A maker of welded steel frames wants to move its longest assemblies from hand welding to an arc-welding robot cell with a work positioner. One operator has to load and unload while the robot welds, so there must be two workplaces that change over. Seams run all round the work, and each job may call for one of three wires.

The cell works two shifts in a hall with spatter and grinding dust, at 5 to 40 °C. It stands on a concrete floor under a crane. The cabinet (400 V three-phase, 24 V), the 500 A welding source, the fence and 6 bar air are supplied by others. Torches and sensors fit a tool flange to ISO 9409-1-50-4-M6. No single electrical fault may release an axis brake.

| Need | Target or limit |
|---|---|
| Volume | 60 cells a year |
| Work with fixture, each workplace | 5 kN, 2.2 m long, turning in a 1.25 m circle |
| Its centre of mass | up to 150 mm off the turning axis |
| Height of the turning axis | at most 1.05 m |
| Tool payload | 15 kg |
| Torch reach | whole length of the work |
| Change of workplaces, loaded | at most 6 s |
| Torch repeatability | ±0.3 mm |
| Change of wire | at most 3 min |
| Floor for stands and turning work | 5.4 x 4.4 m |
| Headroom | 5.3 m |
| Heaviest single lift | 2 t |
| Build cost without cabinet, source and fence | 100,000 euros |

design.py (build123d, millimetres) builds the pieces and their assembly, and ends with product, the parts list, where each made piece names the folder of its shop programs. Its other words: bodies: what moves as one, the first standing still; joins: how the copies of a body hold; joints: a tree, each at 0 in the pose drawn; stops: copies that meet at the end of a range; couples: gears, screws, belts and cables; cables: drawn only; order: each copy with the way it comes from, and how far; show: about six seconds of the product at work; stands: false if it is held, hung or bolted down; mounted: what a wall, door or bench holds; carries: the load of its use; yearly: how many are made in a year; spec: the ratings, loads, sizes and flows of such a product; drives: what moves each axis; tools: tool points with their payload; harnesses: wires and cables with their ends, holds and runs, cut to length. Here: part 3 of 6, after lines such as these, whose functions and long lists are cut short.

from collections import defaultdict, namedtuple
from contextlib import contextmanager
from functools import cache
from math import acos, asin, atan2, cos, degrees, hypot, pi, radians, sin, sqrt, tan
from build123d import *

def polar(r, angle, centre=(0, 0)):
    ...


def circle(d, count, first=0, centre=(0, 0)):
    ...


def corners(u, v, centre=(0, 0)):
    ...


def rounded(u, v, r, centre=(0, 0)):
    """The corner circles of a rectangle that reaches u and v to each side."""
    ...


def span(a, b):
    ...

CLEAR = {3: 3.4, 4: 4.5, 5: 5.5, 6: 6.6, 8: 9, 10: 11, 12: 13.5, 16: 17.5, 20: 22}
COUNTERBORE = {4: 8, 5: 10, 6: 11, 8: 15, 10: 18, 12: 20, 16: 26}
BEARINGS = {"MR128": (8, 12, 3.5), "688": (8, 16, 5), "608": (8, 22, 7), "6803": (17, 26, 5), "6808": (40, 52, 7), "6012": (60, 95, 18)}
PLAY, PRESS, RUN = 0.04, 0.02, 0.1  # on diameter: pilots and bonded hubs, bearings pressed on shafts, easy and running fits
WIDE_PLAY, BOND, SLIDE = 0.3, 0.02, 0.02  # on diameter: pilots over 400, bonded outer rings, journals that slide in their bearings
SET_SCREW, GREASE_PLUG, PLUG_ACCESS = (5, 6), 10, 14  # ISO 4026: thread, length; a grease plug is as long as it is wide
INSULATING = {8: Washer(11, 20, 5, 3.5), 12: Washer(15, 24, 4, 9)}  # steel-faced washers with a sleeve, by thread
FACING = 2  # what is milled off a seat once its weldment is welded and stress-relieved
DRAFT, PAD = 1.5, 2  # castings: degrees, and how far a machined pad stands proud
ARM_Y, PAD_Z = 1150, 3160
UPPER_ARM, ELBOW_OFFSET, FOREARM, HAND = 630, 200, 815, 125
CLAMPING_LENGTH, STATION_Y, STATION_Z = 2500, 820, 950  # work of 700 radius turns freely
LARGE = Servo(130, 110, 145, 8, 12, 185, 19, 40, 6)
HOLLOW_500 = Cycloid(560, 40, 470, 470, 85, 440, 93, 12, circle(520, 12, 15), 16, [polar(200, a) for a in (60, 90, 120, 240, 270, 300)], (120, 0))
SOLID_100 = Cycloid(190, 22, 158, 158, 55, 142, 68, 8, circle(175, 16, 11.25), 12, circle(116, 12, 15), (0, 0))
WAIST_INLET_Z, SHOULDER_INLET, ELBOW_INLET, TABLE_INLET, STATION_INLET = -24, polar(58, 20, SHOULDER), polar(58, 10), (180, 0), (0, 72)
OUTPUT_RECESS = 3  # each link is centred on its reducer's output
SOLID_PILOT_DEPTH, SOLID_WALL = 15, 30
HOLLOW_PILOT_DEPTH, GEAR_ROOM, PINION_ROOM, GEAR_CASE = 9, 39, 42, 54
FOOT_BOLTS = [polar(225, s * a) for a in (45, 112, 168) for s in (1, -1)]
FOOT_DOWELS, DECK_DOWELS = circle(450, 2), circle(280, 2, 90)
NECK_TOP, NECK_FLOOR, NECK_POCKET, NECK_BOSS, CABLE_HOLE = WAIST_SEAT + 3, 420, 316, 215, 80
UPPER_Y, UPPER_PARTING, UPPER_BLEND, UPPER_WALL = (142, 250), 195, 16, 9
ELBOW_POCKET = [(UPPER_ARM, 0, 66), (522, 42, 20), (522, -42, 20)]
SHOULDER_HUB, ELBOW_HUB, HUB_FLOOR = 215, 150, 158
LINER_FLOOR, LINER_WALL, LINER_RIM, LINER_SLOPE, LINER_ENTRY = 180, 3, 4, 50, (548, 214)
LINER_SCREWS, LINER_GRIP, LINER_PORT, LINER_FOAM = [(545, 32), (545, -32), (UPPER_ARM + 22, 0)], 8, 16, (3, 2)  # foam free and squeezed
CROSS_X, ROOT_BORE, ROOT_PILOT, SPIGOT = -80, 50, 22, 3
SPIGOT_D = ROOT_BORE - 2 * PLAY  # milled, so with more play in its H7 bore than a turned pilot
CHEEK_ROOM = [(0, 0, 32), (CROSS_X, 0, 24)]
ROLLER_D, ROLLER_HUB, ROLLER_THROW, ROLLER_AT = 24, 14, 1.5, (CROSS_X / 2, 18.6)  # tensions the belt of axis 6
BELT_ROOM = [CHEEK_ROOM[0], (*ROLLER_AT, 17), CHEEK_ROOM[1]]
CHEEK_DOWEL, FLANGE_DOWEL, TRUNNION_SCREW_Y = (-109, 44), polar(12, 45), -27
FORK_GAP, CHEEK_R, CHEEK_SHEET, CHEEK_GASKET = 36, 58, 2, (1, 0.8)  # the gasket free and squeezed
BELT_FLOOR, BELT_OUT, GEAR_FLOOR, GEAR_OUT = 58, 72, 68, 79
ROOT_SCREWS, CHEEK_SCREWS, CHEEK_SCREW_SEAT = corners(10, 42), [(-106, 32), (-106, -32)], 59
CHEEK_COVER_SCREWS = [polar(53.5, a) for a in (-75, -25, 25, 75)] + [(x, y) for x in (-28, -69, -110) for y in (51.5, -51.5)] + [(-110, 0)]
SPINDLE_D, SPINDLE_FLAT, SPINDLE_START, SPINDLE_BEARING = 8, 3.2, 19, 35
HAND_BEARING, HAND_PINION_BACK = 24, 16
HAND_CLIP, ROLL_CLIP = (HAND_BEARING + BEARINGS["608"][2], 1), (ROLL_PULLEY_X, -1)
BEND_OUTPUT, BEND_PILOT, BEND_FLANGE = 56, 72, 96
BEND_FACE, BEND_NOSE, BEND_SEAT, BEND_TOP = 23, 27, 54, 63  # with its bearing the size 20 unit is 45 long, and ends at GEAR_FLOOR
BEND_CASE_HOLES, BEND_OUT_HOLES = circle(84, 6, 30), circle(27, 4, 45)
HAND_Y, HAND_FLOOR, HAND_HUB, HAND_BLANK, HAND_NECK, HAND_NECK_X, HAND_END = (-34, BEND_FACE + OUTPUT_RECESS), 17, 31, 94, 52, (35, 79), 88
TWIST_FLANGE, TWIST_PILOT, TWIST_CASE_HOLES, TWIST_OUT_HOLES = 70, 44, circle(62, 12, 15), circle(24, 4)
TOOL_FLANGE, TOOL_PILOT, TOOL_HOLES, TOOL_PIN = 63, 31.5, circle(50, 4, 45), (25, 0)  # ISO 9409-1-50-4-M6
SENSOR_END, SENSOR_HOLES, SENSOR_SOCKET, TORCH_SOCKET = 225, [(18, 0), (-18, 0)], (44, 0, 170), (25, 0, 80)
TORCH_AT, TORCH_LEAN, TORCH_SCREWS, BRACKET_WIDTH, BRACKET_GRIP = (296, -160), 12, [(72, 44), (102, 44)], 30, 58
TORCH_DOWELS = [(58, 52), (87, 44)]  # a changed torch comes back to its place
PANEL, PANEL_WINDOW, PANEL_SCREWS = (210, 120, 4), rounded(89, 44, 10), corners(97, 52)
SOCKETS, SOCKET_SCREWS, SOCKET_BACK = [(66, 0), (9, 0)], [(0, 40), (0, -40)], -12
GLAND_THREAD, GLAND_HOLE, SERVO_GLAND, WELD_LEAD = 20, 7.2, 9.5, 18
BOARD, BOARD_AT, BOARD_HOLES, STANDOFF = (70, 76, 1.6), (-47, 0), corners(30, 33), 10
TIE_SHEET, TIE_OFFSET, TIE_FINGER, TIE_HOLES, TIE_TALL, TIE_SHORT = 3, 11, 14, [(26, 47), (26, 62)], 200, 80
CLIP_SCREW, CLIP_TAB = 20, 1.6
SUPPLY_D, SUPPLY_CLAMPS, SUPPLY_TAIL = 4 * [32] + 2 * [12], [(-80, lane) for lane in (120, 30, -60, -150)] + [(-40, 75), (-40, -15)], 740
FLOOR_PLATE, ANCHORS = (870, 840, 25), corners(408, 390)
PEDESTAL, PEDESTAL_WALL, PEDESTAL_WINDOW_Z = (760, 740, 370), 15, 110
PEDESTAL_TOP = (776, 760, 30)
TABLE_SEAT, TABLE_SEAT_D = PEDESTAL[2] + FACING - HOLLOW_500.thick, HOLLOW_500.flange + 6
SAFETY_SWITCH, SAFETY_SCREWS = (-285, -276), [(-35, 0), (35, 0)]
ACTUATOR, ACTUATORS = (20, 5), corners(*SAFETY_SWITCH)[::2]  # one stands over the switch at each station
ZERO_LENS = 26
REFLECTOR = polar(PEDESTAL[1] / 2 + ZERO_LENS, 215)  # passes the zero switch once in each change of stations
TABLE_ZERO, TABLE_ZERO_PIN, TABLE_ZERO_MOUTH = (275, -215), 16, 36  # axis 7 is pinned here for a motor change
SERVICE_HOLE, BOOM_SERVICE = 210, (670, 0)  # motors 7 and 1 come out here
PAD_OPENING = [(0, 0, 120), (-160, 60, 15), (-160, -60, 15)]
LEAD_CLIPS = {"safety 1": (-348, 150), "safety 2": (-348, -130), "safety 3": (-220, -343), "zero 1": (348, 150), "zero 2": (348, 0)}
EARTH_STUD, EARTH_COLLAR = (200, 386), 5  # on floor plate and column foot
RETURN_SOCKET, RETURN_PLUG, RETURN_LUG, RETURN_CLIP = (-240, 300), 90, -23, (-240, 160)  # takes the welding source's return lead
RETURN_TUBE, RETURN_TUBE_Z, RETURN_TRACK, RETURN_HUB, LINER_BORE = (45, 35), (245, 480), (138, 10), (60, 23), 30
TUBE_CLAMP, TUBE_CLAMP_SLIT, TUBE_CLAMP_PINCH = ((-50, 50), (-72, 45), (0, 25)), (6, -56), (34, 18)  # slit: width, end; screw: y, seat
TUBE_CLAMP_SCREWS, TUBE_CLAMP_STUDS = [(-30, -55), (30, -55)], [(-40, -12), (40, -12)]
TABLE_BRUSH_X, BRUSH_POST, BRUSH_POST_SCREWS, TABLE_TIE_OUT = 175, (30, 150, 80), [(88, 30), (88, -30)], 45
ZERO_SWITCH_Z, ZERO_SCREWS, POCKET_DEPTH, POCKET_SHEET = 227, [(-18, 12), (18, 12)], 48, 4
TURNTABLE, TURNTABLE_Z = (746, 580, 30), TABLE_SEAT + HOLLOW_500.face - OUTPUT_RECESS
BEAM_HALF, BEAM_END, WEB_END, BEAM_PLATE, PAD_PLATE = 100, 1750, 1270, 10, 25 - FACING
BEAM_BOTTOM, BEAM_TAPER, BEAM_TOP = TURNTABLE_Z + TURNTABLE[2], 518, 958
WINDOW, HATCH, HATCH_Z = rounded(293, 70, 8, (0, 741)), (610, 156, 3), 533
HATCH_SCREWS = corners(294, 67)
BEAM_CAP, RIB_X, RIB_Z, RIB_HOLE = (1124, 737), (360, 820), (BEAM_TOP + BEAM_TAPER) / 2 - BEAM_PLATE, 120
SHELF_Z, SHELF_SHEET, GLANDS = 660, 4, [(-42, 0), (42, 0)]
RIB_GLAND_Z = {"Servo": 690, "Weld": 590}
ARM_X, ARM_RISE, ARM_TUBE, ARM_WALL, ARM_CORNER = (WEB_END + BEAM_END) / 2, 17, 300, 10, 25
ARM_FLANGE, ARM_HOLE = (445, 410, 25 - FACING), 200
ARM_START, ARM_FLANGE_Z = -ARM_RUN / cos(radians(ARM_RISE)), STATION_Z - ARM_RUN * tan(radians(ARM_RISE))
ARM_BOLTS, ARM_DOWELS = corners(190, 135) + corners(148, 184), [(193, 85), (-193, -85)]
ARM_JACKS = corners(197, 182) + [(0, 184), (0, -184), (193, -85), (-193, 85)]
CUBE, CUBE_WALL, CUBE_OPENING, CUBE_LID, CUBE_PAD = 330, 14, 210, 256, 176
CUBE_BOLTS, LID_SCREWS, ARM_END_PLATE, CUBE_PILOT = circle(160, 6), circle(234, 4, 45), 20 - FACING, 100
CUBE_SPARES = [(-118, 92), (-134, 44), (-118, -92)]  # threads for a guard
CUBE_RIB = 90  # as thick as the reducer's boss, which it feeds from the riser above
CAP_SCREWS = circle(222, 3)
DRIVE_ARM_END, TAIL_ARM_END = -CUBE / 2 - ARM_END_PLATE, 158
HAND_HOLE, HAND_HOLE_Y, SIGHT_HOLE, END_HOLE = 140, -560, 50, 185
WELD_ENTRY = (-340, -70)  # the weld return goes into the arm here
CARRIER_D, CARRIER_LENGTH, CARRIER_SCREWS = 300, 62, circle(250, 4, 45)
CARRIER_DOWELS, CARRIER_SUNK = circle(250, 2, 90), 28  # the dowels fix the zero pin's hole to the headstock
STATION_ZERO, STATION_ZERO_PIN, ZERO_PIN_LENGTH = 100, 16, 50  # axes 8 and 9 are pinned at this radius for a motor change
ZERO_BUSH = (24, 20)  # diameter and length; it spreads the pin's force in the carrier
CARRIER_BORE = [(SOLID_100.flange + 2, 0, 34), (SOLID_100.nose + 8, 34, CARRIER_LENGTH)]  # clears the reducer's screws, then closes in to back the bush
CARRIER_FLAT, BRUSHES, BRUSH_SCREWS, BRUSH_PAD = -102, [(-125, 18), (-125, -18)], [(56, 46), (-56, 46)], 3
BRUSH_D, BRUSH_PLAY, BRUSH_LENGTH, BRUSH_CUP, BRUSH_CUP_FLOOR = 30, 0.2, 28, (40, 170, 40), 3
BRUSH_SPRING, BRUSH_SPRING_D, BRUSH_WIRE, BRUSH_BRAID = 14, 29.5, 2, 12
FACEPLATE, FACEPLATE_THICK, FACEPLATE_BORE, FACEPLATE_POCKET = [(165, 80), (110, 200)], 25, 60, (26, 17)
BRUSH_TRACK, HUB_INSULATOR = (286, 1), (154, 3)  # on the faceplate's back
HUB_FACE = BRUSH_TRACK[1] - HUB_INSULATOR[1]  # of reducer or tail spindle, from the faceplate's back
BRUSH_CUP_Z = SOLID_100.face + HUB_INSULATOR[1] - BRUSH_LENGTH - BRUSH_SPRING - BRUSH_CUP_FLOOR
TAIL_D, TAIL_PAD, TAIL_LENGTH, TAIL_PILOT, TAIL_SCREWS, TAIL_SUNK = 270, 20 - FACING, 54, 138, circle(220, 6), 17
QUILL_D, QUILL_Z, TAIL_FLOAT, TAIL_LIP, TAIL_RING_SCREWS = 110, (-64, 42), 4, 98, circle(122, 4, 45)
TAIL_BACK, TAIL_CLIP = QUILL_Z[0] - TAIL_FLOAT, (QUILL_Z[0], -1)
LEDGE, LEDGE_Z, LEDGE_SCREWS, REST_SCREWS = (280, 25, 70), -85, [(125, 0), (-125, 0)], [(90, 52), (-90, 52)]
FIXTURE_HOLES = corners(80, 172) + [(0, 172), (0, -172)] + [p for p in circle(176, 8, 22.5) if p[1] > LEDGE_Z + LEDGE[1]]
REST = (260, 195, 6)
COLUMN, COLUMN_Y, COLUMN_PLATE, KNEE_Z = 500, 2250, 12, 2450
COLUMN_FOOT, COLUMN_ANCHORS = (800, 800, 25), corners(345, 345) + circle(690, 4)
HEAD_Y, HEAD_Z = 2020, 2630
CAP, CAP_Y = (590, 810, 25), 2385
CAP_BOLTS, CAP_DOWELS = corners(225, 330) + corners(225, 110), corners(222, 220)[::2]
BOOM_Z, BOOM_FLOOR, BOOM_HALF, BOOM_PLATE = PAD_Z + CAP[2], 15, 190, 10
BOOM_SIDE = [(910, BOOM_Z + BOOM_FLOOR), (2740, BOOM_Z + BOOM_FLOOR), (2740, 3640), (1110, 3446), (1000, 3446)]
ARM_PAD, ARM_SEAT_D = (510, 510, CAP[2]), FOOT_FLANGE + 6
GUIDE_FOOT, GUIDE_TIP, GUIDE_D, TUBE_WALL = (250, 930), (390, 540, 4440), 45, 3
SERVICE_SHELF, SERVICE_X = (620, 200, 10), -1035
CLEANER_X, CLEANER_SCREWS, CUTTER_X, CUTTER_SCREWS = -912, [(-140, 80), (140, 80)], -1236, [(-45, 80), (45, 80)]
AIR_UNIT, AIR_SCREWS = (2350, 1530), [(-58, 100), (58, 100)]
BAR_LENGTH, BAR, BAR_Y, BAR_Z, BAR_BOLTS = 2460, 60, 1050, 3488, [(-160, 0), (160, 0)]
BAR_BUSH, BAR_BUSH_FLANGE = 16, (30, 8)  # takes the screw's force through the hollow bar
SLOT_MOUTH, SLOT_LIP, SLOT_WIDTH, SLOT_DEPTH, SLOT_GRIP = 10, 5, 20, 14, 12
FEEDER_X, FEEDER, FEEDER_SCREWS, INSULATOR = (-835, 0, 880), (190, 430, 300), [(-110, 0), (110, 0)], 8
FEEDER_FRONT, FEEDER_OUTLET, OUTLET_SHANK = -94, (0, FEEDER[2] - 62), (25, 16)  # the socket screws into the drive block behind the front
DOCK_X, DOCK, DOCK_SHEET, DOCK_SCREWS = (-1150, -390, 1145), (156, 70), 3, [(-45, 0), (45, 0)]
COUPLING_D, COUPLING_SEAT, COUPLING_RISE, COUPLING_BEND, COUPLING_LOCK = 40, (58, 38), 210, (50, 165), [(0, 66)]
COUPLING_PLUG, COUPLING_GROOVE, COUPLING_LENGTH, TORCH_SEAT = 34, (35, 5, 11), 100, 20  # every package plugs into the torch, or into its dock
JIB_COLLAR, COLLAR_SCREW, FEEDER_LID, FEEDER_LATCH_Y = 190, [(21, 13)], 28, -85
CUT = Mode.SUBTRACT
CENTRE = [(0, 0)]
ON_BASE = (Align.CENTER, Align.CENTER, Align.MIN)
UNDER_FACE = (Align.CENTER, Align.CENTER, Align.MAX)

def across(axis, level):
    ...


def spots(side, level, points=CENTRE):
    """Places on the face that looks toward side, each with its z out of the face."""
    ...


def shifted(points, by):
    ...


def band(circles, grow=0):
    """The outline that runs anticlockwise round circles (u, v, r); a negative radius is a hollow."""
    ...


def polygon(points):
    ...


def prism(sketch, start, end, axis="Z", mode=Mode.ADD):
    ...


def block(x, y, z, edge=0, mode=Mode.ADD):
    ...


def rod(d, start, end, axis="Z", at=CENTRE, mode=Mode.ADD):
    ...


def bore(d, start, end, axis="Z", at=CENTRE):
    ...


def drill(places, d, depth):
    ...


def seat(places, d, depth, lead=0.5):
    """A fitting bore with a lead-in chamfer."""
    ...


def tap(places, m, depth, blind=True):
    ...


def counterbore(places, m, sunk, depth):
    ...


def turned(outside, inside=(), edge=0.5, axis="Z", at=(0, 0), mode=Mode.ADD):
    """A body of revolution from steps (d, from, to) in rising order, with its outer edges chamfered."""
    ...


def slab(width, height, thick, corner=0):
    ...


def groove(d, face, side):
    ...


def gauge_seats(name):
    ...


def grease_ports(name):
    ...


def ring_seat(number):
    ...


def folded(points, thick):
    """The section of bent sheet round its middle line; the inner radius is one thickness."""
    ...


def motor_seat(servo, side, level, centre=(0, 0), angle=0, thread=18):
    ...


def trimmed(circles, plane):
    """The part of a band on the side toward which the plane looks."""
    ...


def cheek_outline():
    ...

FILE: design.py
def make_cheek(geared):
    """The geared cheek carries reducer 5, the other the hand's second bearing and the belt of axis 6."""
    cross, (floor, out) = [(CROSS_X, 0)], (GEAR_FLOOR, GEAR_OUT) if geared else (BELT_FLOOR, BELT_OUT)
    with BuildPart() as cheek:
        prism(cheek_outline(), FORK_GAP, out)
        rod(SPIGOT_D, FORK_GAP - SPIGOT, FORK_GAP, at=cross)
        prism(band(CHEEK_ROOM if geared else BELT_ROOM), floor, out, mode=CUT)
        drill(spots("-Z", FORK_GAP, [CHEEK_DOWEL]), 5, 10)
        seat(spots("+Z", floor, cross), ring_seat("688"), floor - SPINDLE_BEARING)
        bore(14, 0, floor, at=cross)
        if geared:
            bore(BEND_FLANGE + 2, BEND_SEAT, out)
            seat(spots("+Z", BEND_SEAT), BEND_PILOT, BEND_SEAT - FORK_GAP)
            tap(spots("+Z", BEND_SEAT, BEND_CASE_HOLES), 4, 12)
            grease_ports("Gear cheek")
        else:
            seat(spots("+Z", floor), ring_seat("6808"), floor - FORK_GAP - 2)
            bore(48, FORK_GAP, floor)
            tap(spots("+Z", floor, [polar(ROLLER_THROW, 0, ROLLER_AT)]), 4, 11)
            gauge_seats("Belt cheek")
        counterbore(spots("+Z", out, CHEEK_SCREWS), 6, out - CHEEK_SCREW_SEAT, out - FORK_GAP)
        tap(spots("+Z", out, CHEEK_COVER_SCREWS), 3, 8)
    return cheek.part


def make_cheek_cover(gasket):
    thick = CHEEK_GASKET[0] if gasket else CHEEK_SHEET
    with BuildPart() as cover:
        prism(cheek_outline(), 0, thick)
        bore(CLEAR[3], 0, thick, at=CHEEK_COVER_SCREWS)
        if gasket:
            prism(band([(0, 0, BEND_FLANGE / 2 + 1), CHEEK_ROOM[1]]), 0, thick, mode=CUT)
    return cover.part


def make_trunnion():
    lip = SPINDLE_BEARING
    with BuildPart() as trunnion:
        turned([(40 - SLIDE, 20, BELT_FLOOR)], [(20, 20, lip - 2), (14, lip - 2, lip), (ring_seat("688"), lip, BELT_FLOOR)])
    return trunnion.part


def hand_blank():
    with BuildPart() as blank:
        turned([(HAND_BLANK, -HAND_HUB - 1, HAND_NECK_X[0]), (HAND_NECK, *HAND_NECK_X), (TWIST_FLANGE, HAND_NECK_X[1], HAND_END)],
               [(0, -HAND_HUB - 1, 12), (18, 12, HAND_BEARING), (ring_seat("608"), HAND_BEARING, 33), (26, 33, HAND_END - 5), (TWIST_PILOT, HAND_END - 5, HAND_END)], edge=0)
        seat(spots("+Z", HAND_END), TWIST_PILOT, 5)
    return blank.part


def make_hand():
    with BuildPart() as hand:
        add(hand_blank())
        with BuildPart(mode=Mode.INTERSECT):
            prism(band([(0, 0, HAND_HUB), (0, HAND_NECK_X[0], HAND_HUB)]), *HAND_Y, "Y")
            rod(HAND_BLANK, HAND_NECK_X[0] + 1, HAND_END)
        seat(spots("+Y", HAND_Y[1]), BEND_OUTPUT, OUTPUT_RECESS)
        seat(spots("-Y", HAND_Y[0]), 40, -HAND_Y[0] - 20)
        bore(38, HAND_Y[0], HAND_FLOOR, "Y")
        grease_ports("Hand")
        bore(CLEAR[6], 0, BEND_FACE, "Y", BEND_OUT_HOLES)
        tap(spots("+Z", HAND_END, TWIST_CASE_HOLES), 3, HAND_END - HAND_NECK_X[1], blind=False)
        tap(spots("+X", HAND_HUB, [(TRUNNION_SCREW_Y, 0)]), SET_SCREW[0], HAND_HUB, blind=False)
        gauge_seats("Hand")
    return hand.part


def make_hand_sleeve():
    """Reducer 6 holds the bearing's outer ring on its shoulder through this."""
    start, end = HAND_CLIP[0], HAND_END - 4 - RUN / 2
    with BuildPart() as sleeve:
        turned([(21.5, start, 34), (26 - RUN, 34, end)], [(19, start, end)], 0.3)
    return sleeve.part


def make_tool_flange():
    """ISO 9409-1-50-4-M6, its face at z = 0."""
    with BuildPart() as flange:
        turned([(TOOL_FLANGE, -16, 0)], [(34, -16, -13.8), (12, -13.8, -8), (TOOL_PILOT, -8, 0)])
        tap(spots("+Z", 0, TOOL_HOLES), 6, 16, blind=False)
        bore(6, -16, 0, at=[TOOL_PIN])
        bore(CLEAR[4], -16, 0, at=TWIST_OUT_HOLES)
        bore(4, -16, 0, at=[FLANGE_DOWEL])
        gauge_seats("Tool flange")
    return flange.part


# ======== Collision sensor and torch
def make_sensor_base():
    with BuildPart() as base:
        turned([(TOOL_PILOT - PLAY, HAND - 3, HAND), (TOOL_FLANGE, HAND, HAND + 14), (38, HAND + 14, HAND + 30), (72, HAND + 30, SENSOR_END - 40)], edge=1)
        counterbore(spots("+Z", SENSOR_END, TOOL_HOLES), 6, SENSOR_END - HAND - 14, SENSOR_END - HAND)
        bore(6, HAND, HAND + 11, at=[TOOL_PIN])
        rod(8, 30, SENSOR_SOCKET[0], "X", [SENSOR_SOCKET[1:]])
    return base.part


def make_sensor_head():
    with BuildPart() as head:
        turned([(84 - 6 * (k % 2), SENSOR_END - 40 + 8 * k, SENSOR_END - 32 + 8 * k) for k in range(5)], edge=1)
        bore(COUNTERBORE[6], HAND, SENSOR_END, at=TOOL_HOLES)
        bore(6, SENSOR_END - 14, SENSOR_END, at=SENSOR_HOLES)
    return head.part


def on_bracket(points):
    return [polar(v, TORCH_LEAN + 90, polar(u, TORCH_LEAN, TORCH_AT)) for u, v in points]


def bracket_outline():
    near, far = on_bracket(TORCH_SCREWS)
    return trimmed([(200, 24, 6), (200, -24, 6), (246, -44, -12), (296, -84, 18), (*near, 16), (*far, 16), (326, -40, -20), (276, 10, 20)], across("X", SENSOR_END))


def make_torch_bracket():
    with BuildPart() as bracket:
        prism(bracket_outline(), -BRACKET_WIDTH / 2, BRACKET_WIDTH / 2)
        counterbore(spots("+X", SENSOR_END + 90, SENSOR_HOLES), 6, 90 - BRACKET_GRIP, 90)
        tap(spots("+Z", BRACKET_WIDTH / 2, on_bracket(TORCH_SCREWS)), 8, BRACKET_WIDTH, blind=False)
        bore(20, -BRACKET_WIDTH, BRACKET_WIDTH, at=[(296, -72)])
        bore(6, -BRACKET_WIDTH, BRACKET_WIDTH, at=on_bracket(TORCH_DOWELS))
    return bracket.part


def coupling_ports():
    """Wire in the middle; round it gas, water out and back, and the sensor's contacts. Lamellae round the plug carry the weld current"""
    return CENTRE + [polar(11, a) for a in (0, 100, 180, 260)]


def make_torch_coupling():
    """A hose package's end, its face at z = 0, with the socket for the collision sensor's lead."""
    (_, start, end), d = COUPLING_GROOVE, COUPLING_D - PLAY
    with BuildPart() as coupling:
        turned([(d, 0, start), COUPLING_GROOVE, (d, end, COUPLING_LENGTH)], edge=1)
        bore(6, 0, 12, at=coupling_ports())
        rod(8, 10, TORCH_SOCKET[0], "X", [TORCH_SOCKET[1:]])
    return coupling.part


def torch_latch():
    return spots("-Z", COUPLING_SEAT[1] - DOCK[1], [(TORCH_SEAT - sum(COUPLING_GROOVE[1:]) / 2, 0)])[0]


def make_torch_ring():
    """Girds the socket, and carries the latch for a package's plug."""
    ends = TORCH_SEAT - COUPLING_PLUG + 4, TORCH_SEAT
    with BuildPart() as ring:
        turned([(57, *ends)], edge=1.5, axis="X")
        with Locations(torch_latch()):
            Cylinder(7.5, 12, align=UNDER_FACE)
        bore(48, *ends, "X")
        drill([torch_latch()], 10, 14)
    return ring.part


def make_torch_body():
    """Along x from the socket for a hose package; the lug lies beside the bracket."""
    mouth = TORCH_SEAT - COUPLING_PLUG
    with BuildPart() as body:
        turned([(48, mouth, TORCH_SEAT), (52, TORCH_SEAT, 118)], [(COUPLING_D, mouth, TORCH_SEAT), (0, TORCH_SEAT, 118)], 1, "X")
        rod(6, TORCH_SEAT - 10, TORCH_SEAT, "X", coupling_ports())
        drill([torch_latch()], 10, 14)
        block((50, 118), (0, 60), (-BRACKET_WIDTH / 2 - 10, -BRACKET_WIDTH / 2))
        bore(CLEAR[8], -BRACKET_WIDTH, 0, at=TORCH_SCREWS)
        bore(6, -BRACKET_WIDTH, 0, at=TORCH_DOWELS)
    return body.part


def make_torch_nut():
    with BuildPart() as nut:
        turned([(46, 118, 156), (32, 156, 176)], edge=3, axis="X")
    return nut.part


def make_torch_neck():
    with BuildPart() as neck:
        with BuildLine() as path:
            straight = Line((176, 0), (255, 0))
            bend = JernArc(straight @ 1, straight % 1, 70, 22)
        with BuildSketch(Plane.YZ.offset(176)):
            Circle(10)
        sweep(path=path.line)
        with Locations(Plane(bend @ 1, z_dir=bend % 1)):
            Cone(12, 8, 44, align=ON_BASE)
            Cylinder(0.8, 58, align=ON_BASE)
    return neck.part


# ======== Connector panels and harness holds
def make_panel():
    with BuildPart() as panel:
        slab(*PANEL, 6)
        bore(CLEAR[5], 0, PANEL[2], at=PANEL_SCREWS)
        for socket in SOCKETS:
            prism(band(rounded(18, 33, 3, socket)), 0, PANEL[2], mode=CUT)
            tap(spots("+Z", PANEL[2], shifted(SOCKET_SCREWS, socket)), 4, PANEL[2], blind=False)
        tap(spots("+Z", PANEL[2], shifted(BOARD_HOLES, BOARD_AT)), 3, PANEL[2], blind=False)
    return panel.part


def make_socket(pin, columns, rows, coding):
    """Power and signal sockets differ in insert and coding rib; the plug's two levers lock on the four studs."""
    with BuildPart() as socket:
        slab(43, 92, 4, 4)
        prism(band(rounded(20, 34, 5)), 4, 26)
        prism(band(rounded(17, 31, 3)), 12, 26, mode=CUT)
        prism(band(rounded(17, 32, 3)), SOCKET_BACK, 0)
        with Locations((0, 0, 12)), GridLocations(28 / columns, 54 / rows, columns, rows):
            Cylinder(pin / 2, 10, align=ON_BASE)
        block((coding - 2, coding + 2), (27, 31), (12, 26))
        for side in (1, -1):
            rod(6, 19 * side, 24 * side, "X", [(20, 14), (-20, 14)])
        bore(CLEAR[4], 0, 4, at=SOCKET_SCREWS)
    return socket.part


def make_standoff():
    with BuildPart() as standoff:
        prism(polygon(circle(6.3, 6)), 0, STANDOFF)
        rod(3, -4, 0)
        bore(3, 2, STANDOFF)
    return standoff.part


def make_brake_board():
    with BuildPart() as board:
        slab(*BOARD)
        bore(3.2, 0, BOARD[2], at=BOARD_HOLES)
    return board.part


def make_tie_bracket(height, out=0):
    """Stands beside a hollow axis; its finger carries the harness's clamp."""
    mid = TIE_OFFSET + TIE_SHEET / 2
    with BuildPart() as bracket:
        prism(folded([(mid, height), (mid, TIE_SHEET / 2), (36, TIE_SHEET / 2)], TIE_SHEET), 40 + out, 70 + out, "Y")
        block((TIE_OFFSET, TIE_OFFSET + TIE_SHEET), (0, 40 + out), (height - TIE_FINGER, height))
        drill(spots("-X", TIE_OFFSET, [(CLIP_SCREW, height - TIE_FINGER / 2)]), CLEAR[5], TIE_SHEET)
        bore(CLEAR[5], 0, TIE_SHEET, at=shifted(TIE_HOLES, (0, out)))
    return bracket.part


def clip_screw(d):
    return max(CLIP_SCREW, d / 2 + 10)


def make_harness_clamp(d):
    """DIN 3016, round the z axis, its tab toward +y."""
    r = d / 2 + 2
    with BuildPart() as clamp:
        rod(2 * r, -6, 6)
        block((r - CLIP_TAB, r), (0, clip_screw(d) + 7), (-6, 6))
        bore(d, -6, 6)
        bore(CLEAR[5], 0, r, "X", [(clip_screw(d), 0)])
    return clamp.part


def liner_entry():
    """The liner's slope, where the conduit's fitting stands."""
    return Plane((*LINER_ENTRY, 0), (0, 0, 1), (*polar(1, 90 - LINER_SLOPE), 0))


def liner_body(grow, below, top):
    with BuildPart() as body:
        prism(band(ELBOW_POCKET, grow), LINER_FLOOR - below, top, "Y")
        split(bisect_by=liner_entry().offset(-below))
    return body.part


def make_pocket_liner():
    """Closes the upper arm's elbow pocket. It stands on three legs, which set the squeeze of the foam under its rim"""
    rim, top = UPPER_Y[1] + LINER_FOAM[1], UPPER_Y[1] + LINER_FOAM[1] + LINER_WALL
    with BuildPart() as liner:
        add(liner_body(-2.5, LINER_WALL, top))
        prism(band(ELBOW_POCKET, LINER_RIM), rim, top, "Y")
        chamfer(liner.faces().sort_by(Axis.Y)[-1].edges(), 1.5)
        rod(COUNTERBORE[5] + 2 * LINER_WALL, HUB_FLOOR, rim, "Y", LINER_SCREWS)
        add(liner_body(-2.5 - LINER_WALL, 0, top), mode=CUT)
        counterbore(spots("+Y", top, LINER_SCREWS), 5, top - HUB_FLOOR - LINER_GRIP, top - HUB_FLOOR)
        drill([liner_entry().location], 25.5, LINER_WALL)
        bore(LINER_PORT, HUB_FLOOR, LINER_FLOOR, "Y", [(UPPER_ARM, 0)])
    return liner.part


def make_liner_gasket():
    with BuildPart() as gasket:
        prism(band(ELBOW_POCKET, LINER_RIM), 0, LINER_FOAM[0])
        prism(band(ELBOW_POCKET, -2), 0, LINER_FOAM[0], mode=CUT)
    return gasket.part


# ======== Plain plates and tubes
def make_plate(width, height, thick, corner=0, hole=0):
    with BuildPart() as plate:
        slab(width, height, thick, corner)
        if hole:
            bore(hole, 0, thick)
    return plate.part


def box_section(size, wall, corner):
    with BuildSketch() as section:
        RectangleRounded(size, size, corner)
        RectangleRounded(size - 2 * wall, size - 2 * wall, corner - wall, mode=CUT)
    return section.sketch


def make_square_tube(size, length):
    with BuildPart() as tube:
        prism(box_section(size, TUBE_WALL, 2 * TUBE_WALL), 0, length)
    return tube.part


# ======== Pedestal
def make_floor_plate():
    with BuildPart() as plate:
        slab(*FLOOR_PLATE, 12)
        prism(band(rounded(330, 330, 40)), 0, FLOOR_PLATE[2], mode=CUT)  # the drive goes in from below
        bore(CLEAR[20], 0, FLOOR_PLATE[2], at=ANCHORS)
        tap(spots("+Z", FLOOR_PLATE[2], LEAD_CLIPS.values()), 5, 10)
        tap(spots("+Z", FLOOR_PLATE[2], [EARTH_STUD]), 6, 12)
    return plate.part


def make_pedestal_wall(front):
    """Its y is the height over the floor."""
    window = (0, PEDESTAL_WINDOW_Z)
    with BuildPart() as wall:
        block((-PEDESTAL[0] / 2, PEDESTAL[0] / 2), (FLOOR_PLATE[2], PEDESTAL[2]), (0, PEDESTAL_WALL))
        prism(band(shifted(PANEL_WINDOW, window)), 0, PEDESTAL_WALL, mode=CUT)
        tap(spots("+Z", PEDESTAL_WALL, shifted(ZERO_SCREWS, (0, ZERO_SWITCH_Z)) if front else shifted(PANEL_SCREWS, window)), 5, PEDESTAL_WALL, blind=False)
        if not front:
            tap(spots("+Z", PEDESTAL_WALL, [RETURN_SOCKET]), 25, PEDESTAL_WALL, blind=False)
            tap(spots("+Z", PEDESTAL_WALL, shifted([RETURN_CLIP], (CLIP_SCREW, 0))), 5, PEDESTAL_WALL, blind=False)
    return wall.part


def make_return_socket():
    """IEC 60974-12, with the lead's plug in it. The table's lug lies between the nuts on its stem."""
    with BuildPart() as socket:
        turned([(12, RETURN_LUG - 14, 8), (28, 8, 36), (32, 36, RETURN_PLUG)])
        for z in (RETURN_LUG, RETURN_LUG - 12):
            prism(polygon(circle(21, 6)), z, z + 7)
    return socket.part


def make_return_bush():
    with BuildPart() as bush:
        rod(25, -PEDESTAL_WALL - 1, 0)
        prism(polygon(circle(42, 6)), 0, 8)
        bore(12, -PEDESTAL_WALL - 1, 8)
    return bush.part


def make_return_track():
    with BuildPart() as track:
        turned([(RETURN_TRACK[0], 0, RETURN_TRACK[1]), (RETURN_HUB[0], RETURN_TRACK[1], RETURN_HUB[1])], [(RETURN_TUBE[0] + RUN, 0, RETURN_HUB[1])])
    return track.part


def make_tube_liner():
    """Parts the servo cables from the weld circuit, and leads them out over round lips."""
    length, lip = RETURN_TUBE_Z[1] - RETURN_TUBE_Z[0], 8
    with BuildPart() as liner:
        turned([(RETURN_TUBE[1] - 0.4, -2, length), (RETURN_TUBE[0] - 1, length, length + lip)], [(LINER_BORE, -2, length + lip)], 0)
        for end, r in ((0, 1), (-1, 6)):
            fillet(liner.edges().filter_by(GeomType.CIRCLE).group_by(Axis.Z)[end].sort_by(SortBy.RADIUS)[0], r)
    return liner.part


def make_tube_clamp():
    """Slit nearly through, so that its screw closes it on the return tube. Both stations' leads end on its studs."""
    ((_, half), (_, front), (_, thick)), (slit, end), (y, head) = TUBE_CLAMP, TUBE_CLAMP_SLIT, TUBE_CLAMP_PINCH
    with BuildPart() as clamp:
        block(*TUBE_CLAMP)
        bore(RETURN_TUBE[0], 0, thick)
        prism(band([(0, end, slit / 2), (0, front, slit / 2)]), 0, thick, mode=CUT)
        bore(INSULATING[8].hole, 0, thick, at=TUBE_CLAMP_SCREWS)
        tap(spots("+Z", thick, TUBE_CLAMP_STUDS), 10, 16)
        counterbore(spots("+X", half, [(y, thick / 2)]), 8, half - head, half)
        drill(spots("-X", -half, [(y, thick / 2)]), CLEAR[10], half / 2)
        tap(spots("-X", -half / 2, [(y, thick / 2)]), 8, half / 2, blind=False)
    return clamp.part


def make_clamp_pad():
    (_, half), (back, front), _ = TUBE_CLAMP
    with BuildPart() as pad:
        prism(band(rounded(half, (front - back) / 2, 1, (0, (front + back) / 2)), 4), 0, BRUSH_PAD)
        bore(RETURN_TUBE[0] + 1, 0, BRUSH_PAD)
        bore(CLEAR[8], 0, BRUSH_PAD, at=TUBE_CLAMP_SCREWS)
    return pad.part


def table_brushes():
    """The place of a station's brush gear when its brushes bear on the return track."""
    return Pos(TABLE_BRUSH_X, 0, RETURN_TUBE_Z[0] - SOLID_100.face - HUB_INSULATOR[1])


def make_brush_post():
    (depth, width, high), top, face = BRUSH_POST, TABLE_SEAT - GEAR_CASE, TABLE_BRUSH_X + CARRIER_FLAT
    with BuildPart() as post:
        block((face, face + depth), (-width / 2, width / 2), (top - high, top))
        counterbore(spots("-Z", top - high, BRUSH_POST_SCREWS), 8, 32, high)
        tap([table_brushes() * at for at in spots("-X", CARRIER_FLAT, BRUSH_SCREWS)], 8, 15)
    return post.part


def make_cable_pocket():
    """Closes the front window from behind; the origin is the seat of its gland."""
    mid = POCKET_SHEET / 2
    with BuildPart() as pocket:
        prism(folded([(55, -mid), (-50, -mid), (-50, POCKET_DEPTH)], POCKET_SHEET), -PANEL[0] / 2, PANEL[0] / 2, "X")
        tap(spots("+Z", 0), GLAND_THREAD, POCKET_SHEET, blind=False)
    return pocket.part


def make_pedestal_top():
    t = PEDESTAL_TOP[2]
    with BuildPart() as top:
        slab(*PEDESTAL_TOP, 10)
        drill(spots("-Z", 0), TABLE_SEAT_D, FACING)
        seat(spots("-Z", FACING), HOLLOW_500.nose, t)
        tap(spots("+Z", t, HOLLOW_500.case_holes), HOLLOW_500.case_screw, t, blind=False)
        drill(spots("+Z", t, [TABLE_ZERO]), TABLE_ZERO_PIN, 20)
        tap(spots("+Z", t, shifted(SAFETY_SCREWS, SAFETY_SWITCH)), 5, 12)
        bore(22, 0, t, at=[(-130, -325)])  # for the safety switch's cable
    return top.part


def make_turntable():
    with BuildPart() as table:
        slab(*TURNTABLE, 10)
        seat(spots("-Z", 0), HOLLOW_500.output, OUTPUT_RECESS)
        drill(spots("-Z", 0, [*ACTUATORS, REFLECTOR]), *ACTUATOR)
        bore(TABLE_ZERO_PIN, 0, TURNTABLE[2], at=[TABLE_ZERO])
        drill(spots("+Z", TURNTABLE[2], [TABLE_ZERO]), TABLE_ZERO_MOUTH, 6)
        bore(PLUG_ACCESS, 0, TURNTABLE[2], at=[HOLLOW_500.port])
        bore(CABLE_HOLE, 0, TURNTABLE[2])
        tap(spots("+Z", TURNTABLE[2], TUBE_CLAMP_SCREWS), 8, 20)
        counterbore(spots("+Z", TURNTABLE[2], HOLLOW_500.out_holes), HOLLOW_500.out_screw, 15, TURNTABLE[2])
    return table.part


def make_safety_switch():
    with BuildPart() as switch:
        block((-46, 46), (-13, 13), (0, 18), 2)
        rod(12, 46, 60, "X", [(0, 9)])
        counterbore(spots("+Z", 18, SAFETY_SCREWS), 5, 7, 18)
    return switch.part


def make_zero_switch():
    """Hangs on the pedestal's front, y up and z out of the wall; it looks up for the one reflector under the turntable."""
    with BuildPart() as switch:
        block((-27, 27), (0, 72), (0, 44), 4)
        turned([(50, 72, 104), (36, 104, 118), (14, 118, 134)], edge=3, axis="Y", at=(0, ZERO_LENS))
        rod(12, -12, 0, "Y", [(0, 24)])
        counterbore(spots("+Z", 44, ZERO_SCREWS), 5, 34, 44)
    return switch.part


# ======== Beam. Webs and pads are drawn in the cell's x and z
def make_web():
    foot = TURNTABLE[0] / 2
    with BuildPart() as web:
        prism(polygon([(foot, BEAM_BOTTOM), (WEB_END, BEAM_TAPER), (WEB_END, BEAM_TOP), (-WEB_END, BEAM_TOP), (-WEB_END, BEAM_TAPER), (-foot, BEAM_BOTTOM)]), 0, BEAM_PLATE)
        prism(band(WINDOW), 0, BEAM_PLATE, mode=CUT)
        prism(band(rounded(275, 52, 20, (0, HATCH_Z))), 0, BEAM_PLATE, mode=CUT)
        bore(HAND_HOLE, 0, BEAM_PLATE, at=[(s * BEAM_CAP[0], BEAM_CAP[1]) for s in (1, -1)])
        tap(spots("+Z", BEAM_PLATE, shifted(HATCH_SCREWS, (0, HATCH_Z))), 5, BEAM_PLATE, blind=False)
    return web.part


def make_rib():
    """The servo cables and the weld return pass through a gland each"""
    with BuildPart() as rib:
        slab(2 * (BEAM_HALF - BEAM_PLATE), BEAM_TOP - BEAM_TAPER, BEAM_PLATE)
        bore(RIB_HOLE, 0, BEAM_PLATE, at=[(0, RIB_HOLE)])
        tap(spots("+Z", BEAM_PLATE, [(0, z - RIB_Z) for z in RIB_GLAND_Z.values()]), 25, BEAM_PLATE, blind=False)
    return rib.part


def make_hatch():
    with BuildPart() as hatch:
        slab(*HATCH, 4)
        bore(CLEAR[5], 0, HATCH[2], at=HATCH_SCREWS)
    return hatch.part


def make_beam_pad():
    """Takes a cross arm's flange, whose middle is the origin."""
    with BuildPart() as pad:
        block((WEB_END - ARM_X, BEAM_END - ARM_X), (BEAM_TAPER - ARM_FLANGE_Z, BEAM_TOP - ARM_FLANGE_Z), (0, PAD_PLATE))
        bore(ARM_HOLE, 0, PAD_PLATE)
        tap(spots("+Z", PAD_PLATE, ARM_BOLTS), 16, PAD_PLATE, blind=False)
        bore(12, 0, PAD_PLATE, at=ARM_DOWELS)
    return pad.part


def make_gland_shelf():
    """Closes the window from behind and carries the two glands."""
    inner, mid = BEAM_HALF - BEAM_PLATE, SHELF_SHEET / 2
    with BuildPart() as shelf:
        prism(folded([(-inner, mid), (inner - 12, mid), (inner - 12, 200)], SHELF_SHEET), BEAM_PLATE / 2 - RIB_X[0], RIB_X[0] - BEAM_PLATE / 2, "X")
        tap(spots("+Z", SHELF_SHEET, GLANDS), 25, SHELF_SHEET, blind=False)
    return shelf.part


# ======== Cross arms and stations. Arms and headstocks have their origin on the station axis, y along the arm
def make_arm_flange():
    t = ARM_FLANGE[2]
    with BuildPart() as flange:
        slab(*ARM_FLANGE, 20)
        bore(ARM_HOLE, 0, t)
        bore(CLEAR[16], 0, t, at=ARM_BOLTS)
        bore(12, 0, t, at=ARM_DOWELS)
        tap(spots("+Z", t, ARM_JACKS), 16, t, blind=False)
    return flange.part


def make_cross_arm(driven):
    end, inner, half = (DRIVE_ARM_END, -1, ARM_TUBE / 2) if driven else (TAIL_ARM_END, 1, ARM_TUBE / 2)
    with BuildPart() as arm:
        prism(box_section(ARM_TUBE, ARM_WALL, ARM_CORNER), ARM_START - half, end, "Y")
        split(bisect_by=Plane((0, ARM_START, 0), z_dir=(0, *polar(1, -ARM_RISE))))
        bore(HAND_HOLE, 0, inner * half, "X", [(HAND_HOLE_Y, -25)])
        bore(HAND_HOLE, -half, 0, at=[(0, HAND_HOLE_Y)])
        bore(SIGHT_HOLE, -half, half, at=[(0, end - 70)])
        if driven:
            tap(spots("-X", -half, [WELD_ENTRY]), 25, ARM_WALL, blind=False)
        else:
            bore(HAND_HOLE, 0, half, "X")
    return arm.part


def make_headstock_plate():
    with BuildPart() as plate:
        slab(ARM_TUBE + 16, ARM_TUBE + 16, ARM_END_PLATE, ARM_CORNER)
        bore(CUBE_PILOT, 0, ARM_END_PLATE)
        tap(spots("+Z", ARM_END_PLATE, CUBE_BOLTS), 12, ARM_END_PLATE, blind=False)
        bore(8, 0, ARM_END_PLATE, at=circle(240, 2))
    return plate.part


def headstock_skin():
    """Drawn along z; it stands 5 proud toward the faceplate and the arm, where it is milled flat."""
    half = CUBE / 2
    with BuildPart() as skin:
        extrude(band(rounded(half + 3, half + 3, 22, (-2, -2))), half, both=True, taper=1)
        ends = skin.faces().filter_by(Plane.XY)
        fillet(ends.edges(), 14)
    return skin.part

def headstock_room(stock=0):
    inner = CUBE / 2 - CUBE_WALL - 2
    with BuildPart() as room:
        block((20 - CUBE / 2, inner), (20 - CUBE / 2, inner), (-inner, inner), 12)
        bore(SOLID_100.flange + 6, -CUBE / 2, SOLID_WALL - CUBE / 2 - PAD, "X")
        block((-CUBE / 2, SOLID_WALL - CUBE / 2 - PAD), (-CUBE_RIB / 2, CUBE_RIB / 2), (0, CUBE / 2), mode=CUT)
        bore(CUBE_PAD, -CUBE / 2, SOLID_WALL - CUBE / 2 + stock, "X")
        rod(CUBE_PILOT, -CUBE / 2 - 12, 0, "Y")
        for axis, beyond in zip("XYZ", (12, 12, 0)):
            rod(CUBE_OPENING - 2 * stock, inner - 5, CUBE / 2 + beyond, axis)
    return room.part


def make_headstock():
    half, r = CUBE / 2, SOLID_100
    with BuildPart() as cube:
        add(headstock_skin())
        block((-half, CUBE), (-half, CUBE), (-CUBE, CUBE), mode=Mode.INTERSECT)
        add(headstock_room(), mode=CUT)
        for axis in "XYZ":
            bore(CUBE_LID, half - 6, CUBE, axis)
        tap(spots("+X", half - 6, LID_SCREWS) + spots("+Z", half - 6, LID_SCREWS) + spots("+Y", half - 6, CAP_SCREWS), 5, 11, blind=False)
        tap(spots("+Y", half + 1, CUBE_SPARES), 8, 20, blind=False)
        seat(spots("-X", -half), r.pilot, SOLID_PILOT_DEPTH)
        bore(44, -half, SOLID_WALL - half, "X")
        tap(spots("-X", -half, r.case_holes), r.case_screw, 20)
        tap(spots("-X", -half, CARRIER_SCREWS), 8, 20, blind=False)
        drill(spots("-X", -half, CARRIER_DOWELS), 8, 12)
        motor_seat(LARGE, "+X", SOLID_WALL - half)
        tap(spots("+X", SOLID_WALL - half, [STATION_INLET]), GREASE_PLUG, SOLID_WALL - SOLID_PILOT_DEPTH, blind=False)
        counterbore(spots("+Y", 20 - half, CUBE_BOLTS), 12, 2, 20)
        drill(spots("-Y", -half, circle(240, 2)), 8, 20)
    return cube.part


def make_lid():
    with BuildPart() as lid:
        rod(CUBE_LID - 2, 0, 3)
        bore(CLEAR[5], 0, 3, at=LID_SCREWS)
    return lid.part


def zero_pin_rest():
    """The zero pin is kept upright on top of the carrier."""
    return Rot(0, 0, ARM_RISE) * spots("-Y", -CARRIER_D / 2, [(0, 22)])[0]


def make_zero_pin():
    """Its tip is relieved to a diamond, which fixes the angle and lets the two holes differ in radius"""
    d = STATION_ZERO_PIN
    with BuildPart() as pin:
        turned([(d - SLIDE, -ZERO_PIN_LENGTH, 0), (26, 0, 12), (32, 12, 75)])
        with BuildSketch(Plane.XY.offset(-ZERO_PIN_LENGTH)):
            Circle(d)
            add(polygon([(0.42 * d, 0), (0, 0.72 * d), (-0.42 * d, 0), (0, -0.72 * d)]), mode=CUT)
        extrude(amount=ZERO_BUSH[1], mode=CUT)
    return pin.part


def make_brush_carrier():
    with BuildPart() as carrier:
        turned([(CARRIER_D, 0, CARRIER_LENGTH)], CARRIER_BORE, 1.5)
        counterbore(spots("+Z", CARRIER_LENGTH, CARRIER_SCREWS), 8, CARRIER_SUNK, CARRIER_LENGTH)
        drill(spots("-Z", 0, CARRIER_DOWELS), 8, 14)
        split(bisect_by=Plane.YZ.offset(CARRIER_FLAT))
        tap(spots("-X", CARRIER_FLAT, BRUSH_SCREWS), 8, 15)
        drill(spots("+Z", CARRIER_LENGTH, [polar(STATION_ZERO, ARM_RISE - 90)]), *ZERO_BUSH)
        drill([zero_pin_rest()], STATION_ZERO_PIN, ZERO_PIN_LENGTH + 1)
    return carrier.part


def brush_stud():
    depth, width, high = BRUSH_CUP
    return spots("+Y", width / 2, [(CARRIER_FLAT - BRUSH_PAD - depth / 2, BRUSH_CUP_Z + high / 2)])[0]


def make_brush_cup():
    """Holds both brushes of a station, insulated from the carrier. Two screws free it from outside, with the faceplate in place."""
    (depth, width, high), foot = BRUSH_CUP, CARRIER_FLAT - BRUSH_PAD
    with BuildPart() as cup:
        block((foot - depth, foot), (-width / 2, width / 2), (BRUSH_CUP_Z, BRUSH_CUP_Z + high))
        seat(spots("+Z", BRUSH_CUP_Z + high, BRUSHES), BRUSH_D, high - BRUSH_CUP_FLOOR)
        bore(BRUSH_BRAID, BRUSH_CUP_Z, BRUSH_CUP_Z + high, at=BRUSHES)
        bore(INSULATING[8].hole, foot - depth, foot, "X", BRUSH_SCREWS)
        tap([brush_stud()], 10, 16)
    return cup.part


def make_brush_pad():
    with BuildPart() as pad:
        slab(BRUSH_CUP[1] + 8, BRUSH_CUP[2] + 4, BRUSH_PAD, 3)
        bore(CLEAR[8], 0, BRUSH_PAD, at=[(y, 0) for y, _ in BRUSH_SCREWS])
    return pad.part


def make_earth_brush():
    """Its braid runs inside the spring to the cup's floor."""
    back = BRUSH_CUP_FLOOR + BRUSH_SPRING
    with BuildPart() as brush:
        turned([(BRUSH_BRAID - RUN, 0, back), (BRUSH_D - BRUSH_PLAY, back, back + BRUSH_LENGTH)], edge=0)
    return brush.part


def make_tail_pad():
    with BuildPart() as pad:
        rod(TAIL_D, 0, TAIL_PAD)
        seat(spots("+Z", TAIL_PAD), TAIL_PILOT, TAIL_PAD)
        tap(spots("+Z", TAIL_PAD, TAIL_SCREWS), 10, TAIL_PAD, blind=False)
    return pad.part


def make_tail_housing():
    lip = QUILL_Z[1] + TAIL_FLOAT
    with BuildPart() as housing:
        turned([(TAIL_PILOT - RUN, TAIL_BACK, TAIL_PAD), (TAIL_D, TAIL_PAD, TAIL_LENGTH)], [(QUILL_D, TAIL_BACK, lip), (TAIL_LIP, lip, TAIL_LENGTH)], 1)
        counterbore(spots("+Z", TAIL_LENGTH, TAIL_SCREWS), 10, TAIL_SUNK, TAIL_LENGTH)
        tap(spots("-Z", TAIL_BACK, TAIL_RING_SCREWS), 5, 13)
    return housing.part


def make_tail_ring():
    with BuildPart() as ring:
        turned([(TAIL_PILOT - 1, 0, 5)], [(TAIL_LIP, 0, 5)], 0)
        bore(CLEAR[5], 0, 5, at=TAIL_RING_SCREWS)
    return ring.part


def make_tail_quill():
    """Carries both bearings, and slides in the greased housing as the fixture's length and heat ask."""
    (back, front), width, ring = QUILL_Z, BEARINGS["6012"][2], ring_seat("6012")
    with BuildPart() as quill:
        turned([(QUILL_D - RUN, back, front)], [(ring, back, back + width), (88, back + width, front - width), (ring, front - width, front)])
    return quill.part


def make_tail_spindle():
    d, back, flange = BEARINGS["6012"][0], QUILL_Z[0] - 8, TAIL_LENGTH + TAIL_FLOAT + 3
    face = ARM_X - ARM_TUBE / 2 - CLAMPING_LENGTH / 2 - FACEPLATE_THICK + HUB_FACE
    with BuildPart() as spindle:
        turned([(d + PRESS, back, QUILL_Z[1]), (68, QUILL_Z[1], flange), (SOLID_100.output - RUN, flange, face)], [(36, back, face)])
        groove(d, *TAIL_CLIP)
        tap(spots("+Z", face, SOLID_100.out_holes), SOLID_100.out_screw, face - flange, blind=False)
    return spindle.part


def make_hub_insulator():
    """Centres a faceplate on its reducer or spindle, and keeps the weld current out of their bearings"""
    back, front = HUB_FACE - OUTPUT_RECESS, BRUSH_TRACK[1]
    with BuildPart() as disc:
        turned([(HUB_INSULATOR[0], back, front), (FACEPLATE_BORE - RUN, front, front + 8)], [(SOLID_100.output, back, HUB_FACE), (50, HUB_FACE, front + 8)])
        bore(INSULATING[SOLID_100.out_screw].hole, back, front, at=SOLID_100.out_holes)
    return disc.part


def make_faceplate():
    t, (a, b) = FACEPLATE_THICK, (corners(*p) for p in FACEPLATE)
    with BuildPart() as plate:
        prism(polygon([a[0], b[0], b[1], a[1], a[2], b[2], b[3], a[3]]), 0, t)
        drill(spots("-Z", 0), *BRUSH_TRACK)
        seat(spots("-Z", BRUSH_TRACK[1]), FACEPLATE_BORE, t)
        bore(INSULATING[SOLID_100.out_screw].hole, 0, t, at=SOLID_100.out_holes)
        drill(spots("+Z", t, SOLID_100.out_holes), *FACEPLATE_POCKET)
        bore(STATION_ZERO_PIN, 0, t, at=[(0, STATION_ZERO)])
        tap(spots("+Z", t, FIXTURE_HOLES + shifted(LEDGE_SCREWS, (0, LEDGE_Z))), 12, t, blind=False)
    return plate.part


def make_ledge():
    with BuildPart() as ledge:
        slab(*LEDGE)
        counterbore(spots("+Z", LEDGE[2], LEDGE_SCREWS), 12, 27, LEDGE[2])
        tap(spots("-Y", -LEDGE[1] / 2, REST_SCREWS), 8, LEDGE[1], blind=False)
    return ledge.part


def make_rest():
    with BuildPart() as rest:
        prism(band(rounded(REST[0] / 2, REST[1] / 2, 6, (0, 36 + REST[1] / 2))), 0, REST[2])
        bore(CLEAR[8], 0, REST[2], at=REST_SCREWS)
        bore(40, 0, REST[2], at=[(0, 150)])
    return rest.part


def make_rest_tab():
    with BuildPart() as tab:
        prism(polygon([(-45, 0), (-45, -110), (-20, -132), (45, -132), (45, 0)]), 0, REST[2])
    return tab.part


# ======== Column and boom. Side plates are drawn in the cell's y and z
def make_column_foot():
    with BuildPart() as foot:
        slab(*COLUMN_FOOT, 20)
        bore(200, 0, COLUMN_FOOT[2])
        bore(CLEAR[20], 0, COLUMN_FOOT[2], at=COLUMN_ANCHORS)
        tap(spots("+Z", COLUMN_FOOT[2], [EARTH_STUD]), 6, 12)
    return foot.part


def make_column_side():
    with BuildPart() as side:
        block((COLUMN_Y, COLUMN_Y + COLUMN), (COLUMN_FOOT[2], KNEE_Z), (0, COLUMN_PLATE))
        tap(spots("+Z", COLUMN_PLATE, shifted(AIR_SCREWS, AIR_UNIT)), 8, COLUMN_PLATE, blind=False)
    return side.part


def make_head_side():
    with BuildPart() as side:
        prism(polygon([(COLUMN_Y, KNEE_Z), (COLUMN_Y + COLUMN, KNEE_Z), (COLUMN_Y + COLUMN, PAD_Z), (HEAD_Y, PAD_Z), (HEAD_Y, HEAD_Z)]), 0, COLUMN_PLATE)
    return side.part


def make_column_cap():
    with BuildPart() as cap:
        slab(*CAP, 10)
        prism(band(rounded(150, 280, 40)), 0, CAP[2], mode=CUT)
        tap(spots("+Z", CAP[2], CAP_BOLTS), 16, CAP[2], blind=False)
        bore(12, 0, CAP[2], at=CAP_DOWELS)
    return cap.part


def make_boom_floor():
    nose, tail = ARM_Y - ARM_PAD[1] / 2 - 10, CAP_Y + CAP[1] / 2
    with BuildPart() as floor:
        prism(band([(CAP[0] / 2 - 10, tail - 10, 10), (10 - CAP[0] / 2, tail - 10, 10), (-272, nose + 10, 10), (272, nose + 10, 10)]), 0, BOOM_FLOOR)
        bore(CLEAR[16], 0, BOOM_FLOOR, at=shifted(CAP_BOLTS, (0, CAP_Y)))
        bore(12, 0, BOOM_FLOOR, at=shifted(CAP_DOWELS, (0, CAP_Y)))
        bore(200, 0, BOOM_FLOOR, at=[(0, CAP_Y)])
        prism(band([(-x, ARM_Y - y, r) for x, y, r in PAD_OPENING]), 0, BOOM_FLOOR, mode=CUT)
    return floor.part


def make_boom_side():
    with BuildPart() as side:
        prism(polygon(BOOM_SIDE), 0, BOOM_PLATE)
        tap(spots("+Z", BOOM_PLATE, shifted(AIR_SCREWS, (ARM_Y, 3240))), 8, BOOM_PLATE, blind=False)
    return side.part


def make_boom_top():
    """Its upper face is z = 0; the threads take the supply packages' clamps"""
    with BuildPart() as top:
        slab(span(*BOOM_SIDE[2:4]) - 2, 2 * (BOOM_HALF - BOOM_PLATE), BOOM_PLATE)
        bore(SERVICE_HOLE, 0, BOOM_PLATE, at=[BOOM_SERVICE])
        tap(spots("+Z", BOOM_PLATE, [(x, y + clip_screw(d)) for d, (x, y) in zip(SUPPLY_D, SUPPLY_CLAMPS)]), 5, BOOM_PLATE, blind=False)
    return top.part


def make_arm_pad():
    with BuildPart() as pad:
        slab(*ARM_PAD, 20)
        prism(band(PAD_OPENING), 0, ARM_PAD[2], mode=CUT)
        tap(spots("+Z", ARM_PAD[2], FOOT_BOLTS), 16, ARM_PAD[2], blind=False)
        bore(12, 0, ARM_PAD[2], at=FOOT_DOWELS)
        drill(spots("-Z", 0), ARM_SEAT_D, FACING)
    return pad.part


def make_bar_deck():
    with BuildPart() as deck:
        slab(2 * BOOM_HALF, 100, 12)
        tap(spots("+Z", 12, BAR_BOLTS), 10, 12, blind=False)
    return deck.part


def guide_run():
    return Vector(GUIDE_TIP) - Vector(*GUIDE_FOOT, BOOM_Z + BOOM_FLOOR)


def make_guide_tube():
    """Leans toward +x on its mitred foot."""
    with BuildPart() as tube:
        turned([(GUIDE_D, -GUIDE_D, round(guide_run().length))], [(GUIDE_D - 2 * TUBE_WALL, -GUIDE_D, round(guide_run().length))], 0)
        split(bisect_by=Plane.XY.rotated((0, -guide_run().get_angle(Vector(0, 0, 1)), 0)))
    return tube.part


def make_service_shelf():
    with BuildPart() as shelf:
        slab(*SERVICE_SHELF, 10)
        holes = shifted(CLEANER_SCREWS, (CLEANER_X - SERVICE_X, 0)) + shifted(CUTTER_SCREWS, (CUTTER_X - SERVICE_X, 0))
        tap(spots("+Z", SERVICE_SHELF[2], holes), 8, SERVICE_SHELF[2], blind=False)
    return shelf.part


def make_torch_cleaner():
    with BuildPart() as cleaner:
        block((-158, 158), (-105, 95), (0, 10))
        for x, high in ((-118, 290), (118, 310)):
            block((x - 38, x + 38), (-100, 55), (8, high), 6)
            block((x - 24, x + 24), (-101, -94), (high - 80, high - 20), mode=CUT)
        block((-58, 58), (-100, 55), (8, 300), 6)
        rod(56, 90, 220, at=[(0, -100)])
        block((-70, 158), (-100, 40), (345, 357))
        rod(24, 295, 345, at=[(-40, -30), (40, -30), (118, -30)])
        rod(30, 357, 395, at=[(0, -50)])
        block((-78, 78), (-190, -103), (-108, 8), 14)
        block((-72, 72), (-184, -109), (-96, 10), mode=CUT)
        bore(CLEAR[8], 0, 10, at=CLEANER_SCREWS)
    return cleaner.part


def make_wire_cutter():
    with BuildPart() as cutter:
        block((-60, 60), (-60, 95), (0, 10))
        rod(50, 10, 64, at=[(0, -20)])
        block((-70, 70), (-100, 40), (62, 220), 6)
        bore(30, 190, 220, at=[(0, -30)])
        bore(CLEAR[8], 0, 10, at=CUTTER_SCREWS)
    return cutter.part


def make_air_unit():
    """Filter and regulator, y up and z out of the wall."""
    with BuildPart() as unit:
        block((-72, 72), (85, 115), (0, 10))
        block((-45, 45), (40, 125), (0, 104), 6)
        turned([(16, -170, -125), (70, -125, -40), (88, -40, 42)], edge=5, axis="Y", at=(0, 54))
        turned([(36, 122, 190), (14, 190, 330)], edge=3, axis="Y", at=(0, 40))
        bore(CLEAR[8], 0, 10, at=AIR_SCREWS)
    return unit.part


def make_air_vessel():
    with BuildPart() as vessel:
        block((-72, 72), (70, 130), (0, 10))
        block((-20, 20), (75, 125), (10, 120))
        turned([(30, -140, -125), (92, -125, -50), (100, -50, -35), (92, -35, 80), (100, 80, 95), (92, 95, 160)], edge=1.5, axis="Y", at=(0, 150))
        bore(CLEAR[8], 0, 10, at=AIR_SCREWS)
    return vessel.part


# ======== Crossbar and what it carries
def bar_section():
    with BuildSketch() as section:
        RectangleRounded(BAR, BAR, 3)
        with PolarLocations(BAR / 2, 4):
            Rectangle(2 * SLOT_LIP + 2, SLOT_MOUTH, mode=CUT)
        with PolarLocations(BAR / 2 - (SLOT_LIP + SLOT_DEPTH) / 2, 4):
            RectangleRounded(SLOT_DEPTH - SLOT_LIP, SLOT_WIDTH, 0.8, mode=CUT)
        with Locations(*corners(20.5, 20.5)):
            RectangleRounded(12, 12, 2, mode=CUT)
        RectangleRounded(25, 25, 5, mode=CUT)
    return section.sketch


def make_crossbar():
    with BuildPart() as bar:
        prism(bar_section(), -BAR_LENGTH / 2, BAR_LENGTH / 2, "X")
        bore(BAR_BUSH, -BAR, BAR, at=BAR_BOLTS)
    return bar.part


def make_bar_bush():
    """A tenth shorter than the bar, so that its flange grips before it bottoms."""
    flange, thick = BAR_BUSH_FLANGE
    with BuildPart() as bush:
        turned([(BAR_BUSH - WIDE_PLAY, RUN - BAR, 0), (flange, 0, thick)], [(CLEAR[10], RUN - BAR, thick)])
    return bush.part


def make_insulator():
    with BuildPart() as plate:
        slab(250, 100, INSULATOR, 8)
        bore(CLEAR[8], 0, INSULATOR, at=FEEDER_SCREWS)
    return plate.part


def make_feeder():
    width, depth, high = FEEDER
    with BuildPart() as feeder:
        block((-width / 2, width / 2), (-100, depth - 100), (0, high), 8)
        block((-width / 2 - 2, width / 2 + 2), (-104, depth - 98), (high - 10, high + FEEDER_LID), 6)
        block((-125, 125), (-40, 40), (0, SLOT_GRIP - INSULATOR))
        block((12 - width / 2, width / 2 - 12), (-101, FEEDER_FRONT), (20, high - 24), mode=CUT)
        rod(20, -112, FEEDER_FRONT, "Y", [(-50, 150), (0, 150), (50, 150)])
        rod(36, -116, FEEDER_FRONT, "Y", [(-40, 70), (40, 70)])
        tap(spots("-Y", FEEDER_FRONT, [FEEDER_OUTLET]), OUTLET_SHANK[0], OUTLET_SHANK[1] + 3)
        bore(INSULATING[8].hole, 0, SLOT_GRIP - INSULATOR, at=FEEDER_SCREWS)
    return feeder.part


def make_feeder_socket():
    """The Euro central connector."""
    with BuildPart() as socket:
        turned([(38, -150, -122), (58, -122, FEEDER_FRONT)], edge=3, axis="Y", at=FEEDER_OUTLET)
        rod(OUTLET_SHANK[0], FEEDER_FRONT, FEEDER_FRONT + OUTLET_SHANK[1], "Y", [FEEDER_OUTLET])
    return socket.part


def make_latched_feeder():
    """Its lid has a knob and two toggle latches."""
    top, side = FEEDER[2] + FEEDER_LID, FEEDER[0] / 2 - 8
    with BuildPart() as feeder:
        add(make_feeder())
        turned([(12, top - 4, top + 16), (30, top + 16, top + 36)], edge=2, at=(0, FEEDER_LATCH_Y))
        for s in (1, -1):
            prism(polygon([(s * (side + u), top + v) for u, v in ((-14, 0), (0, 0), (20, 38), (8, 44))]), FEEDER_LATCH_Y - 6, FEEDER_LATCH_Y + 6, "Y")
    return feeder.part
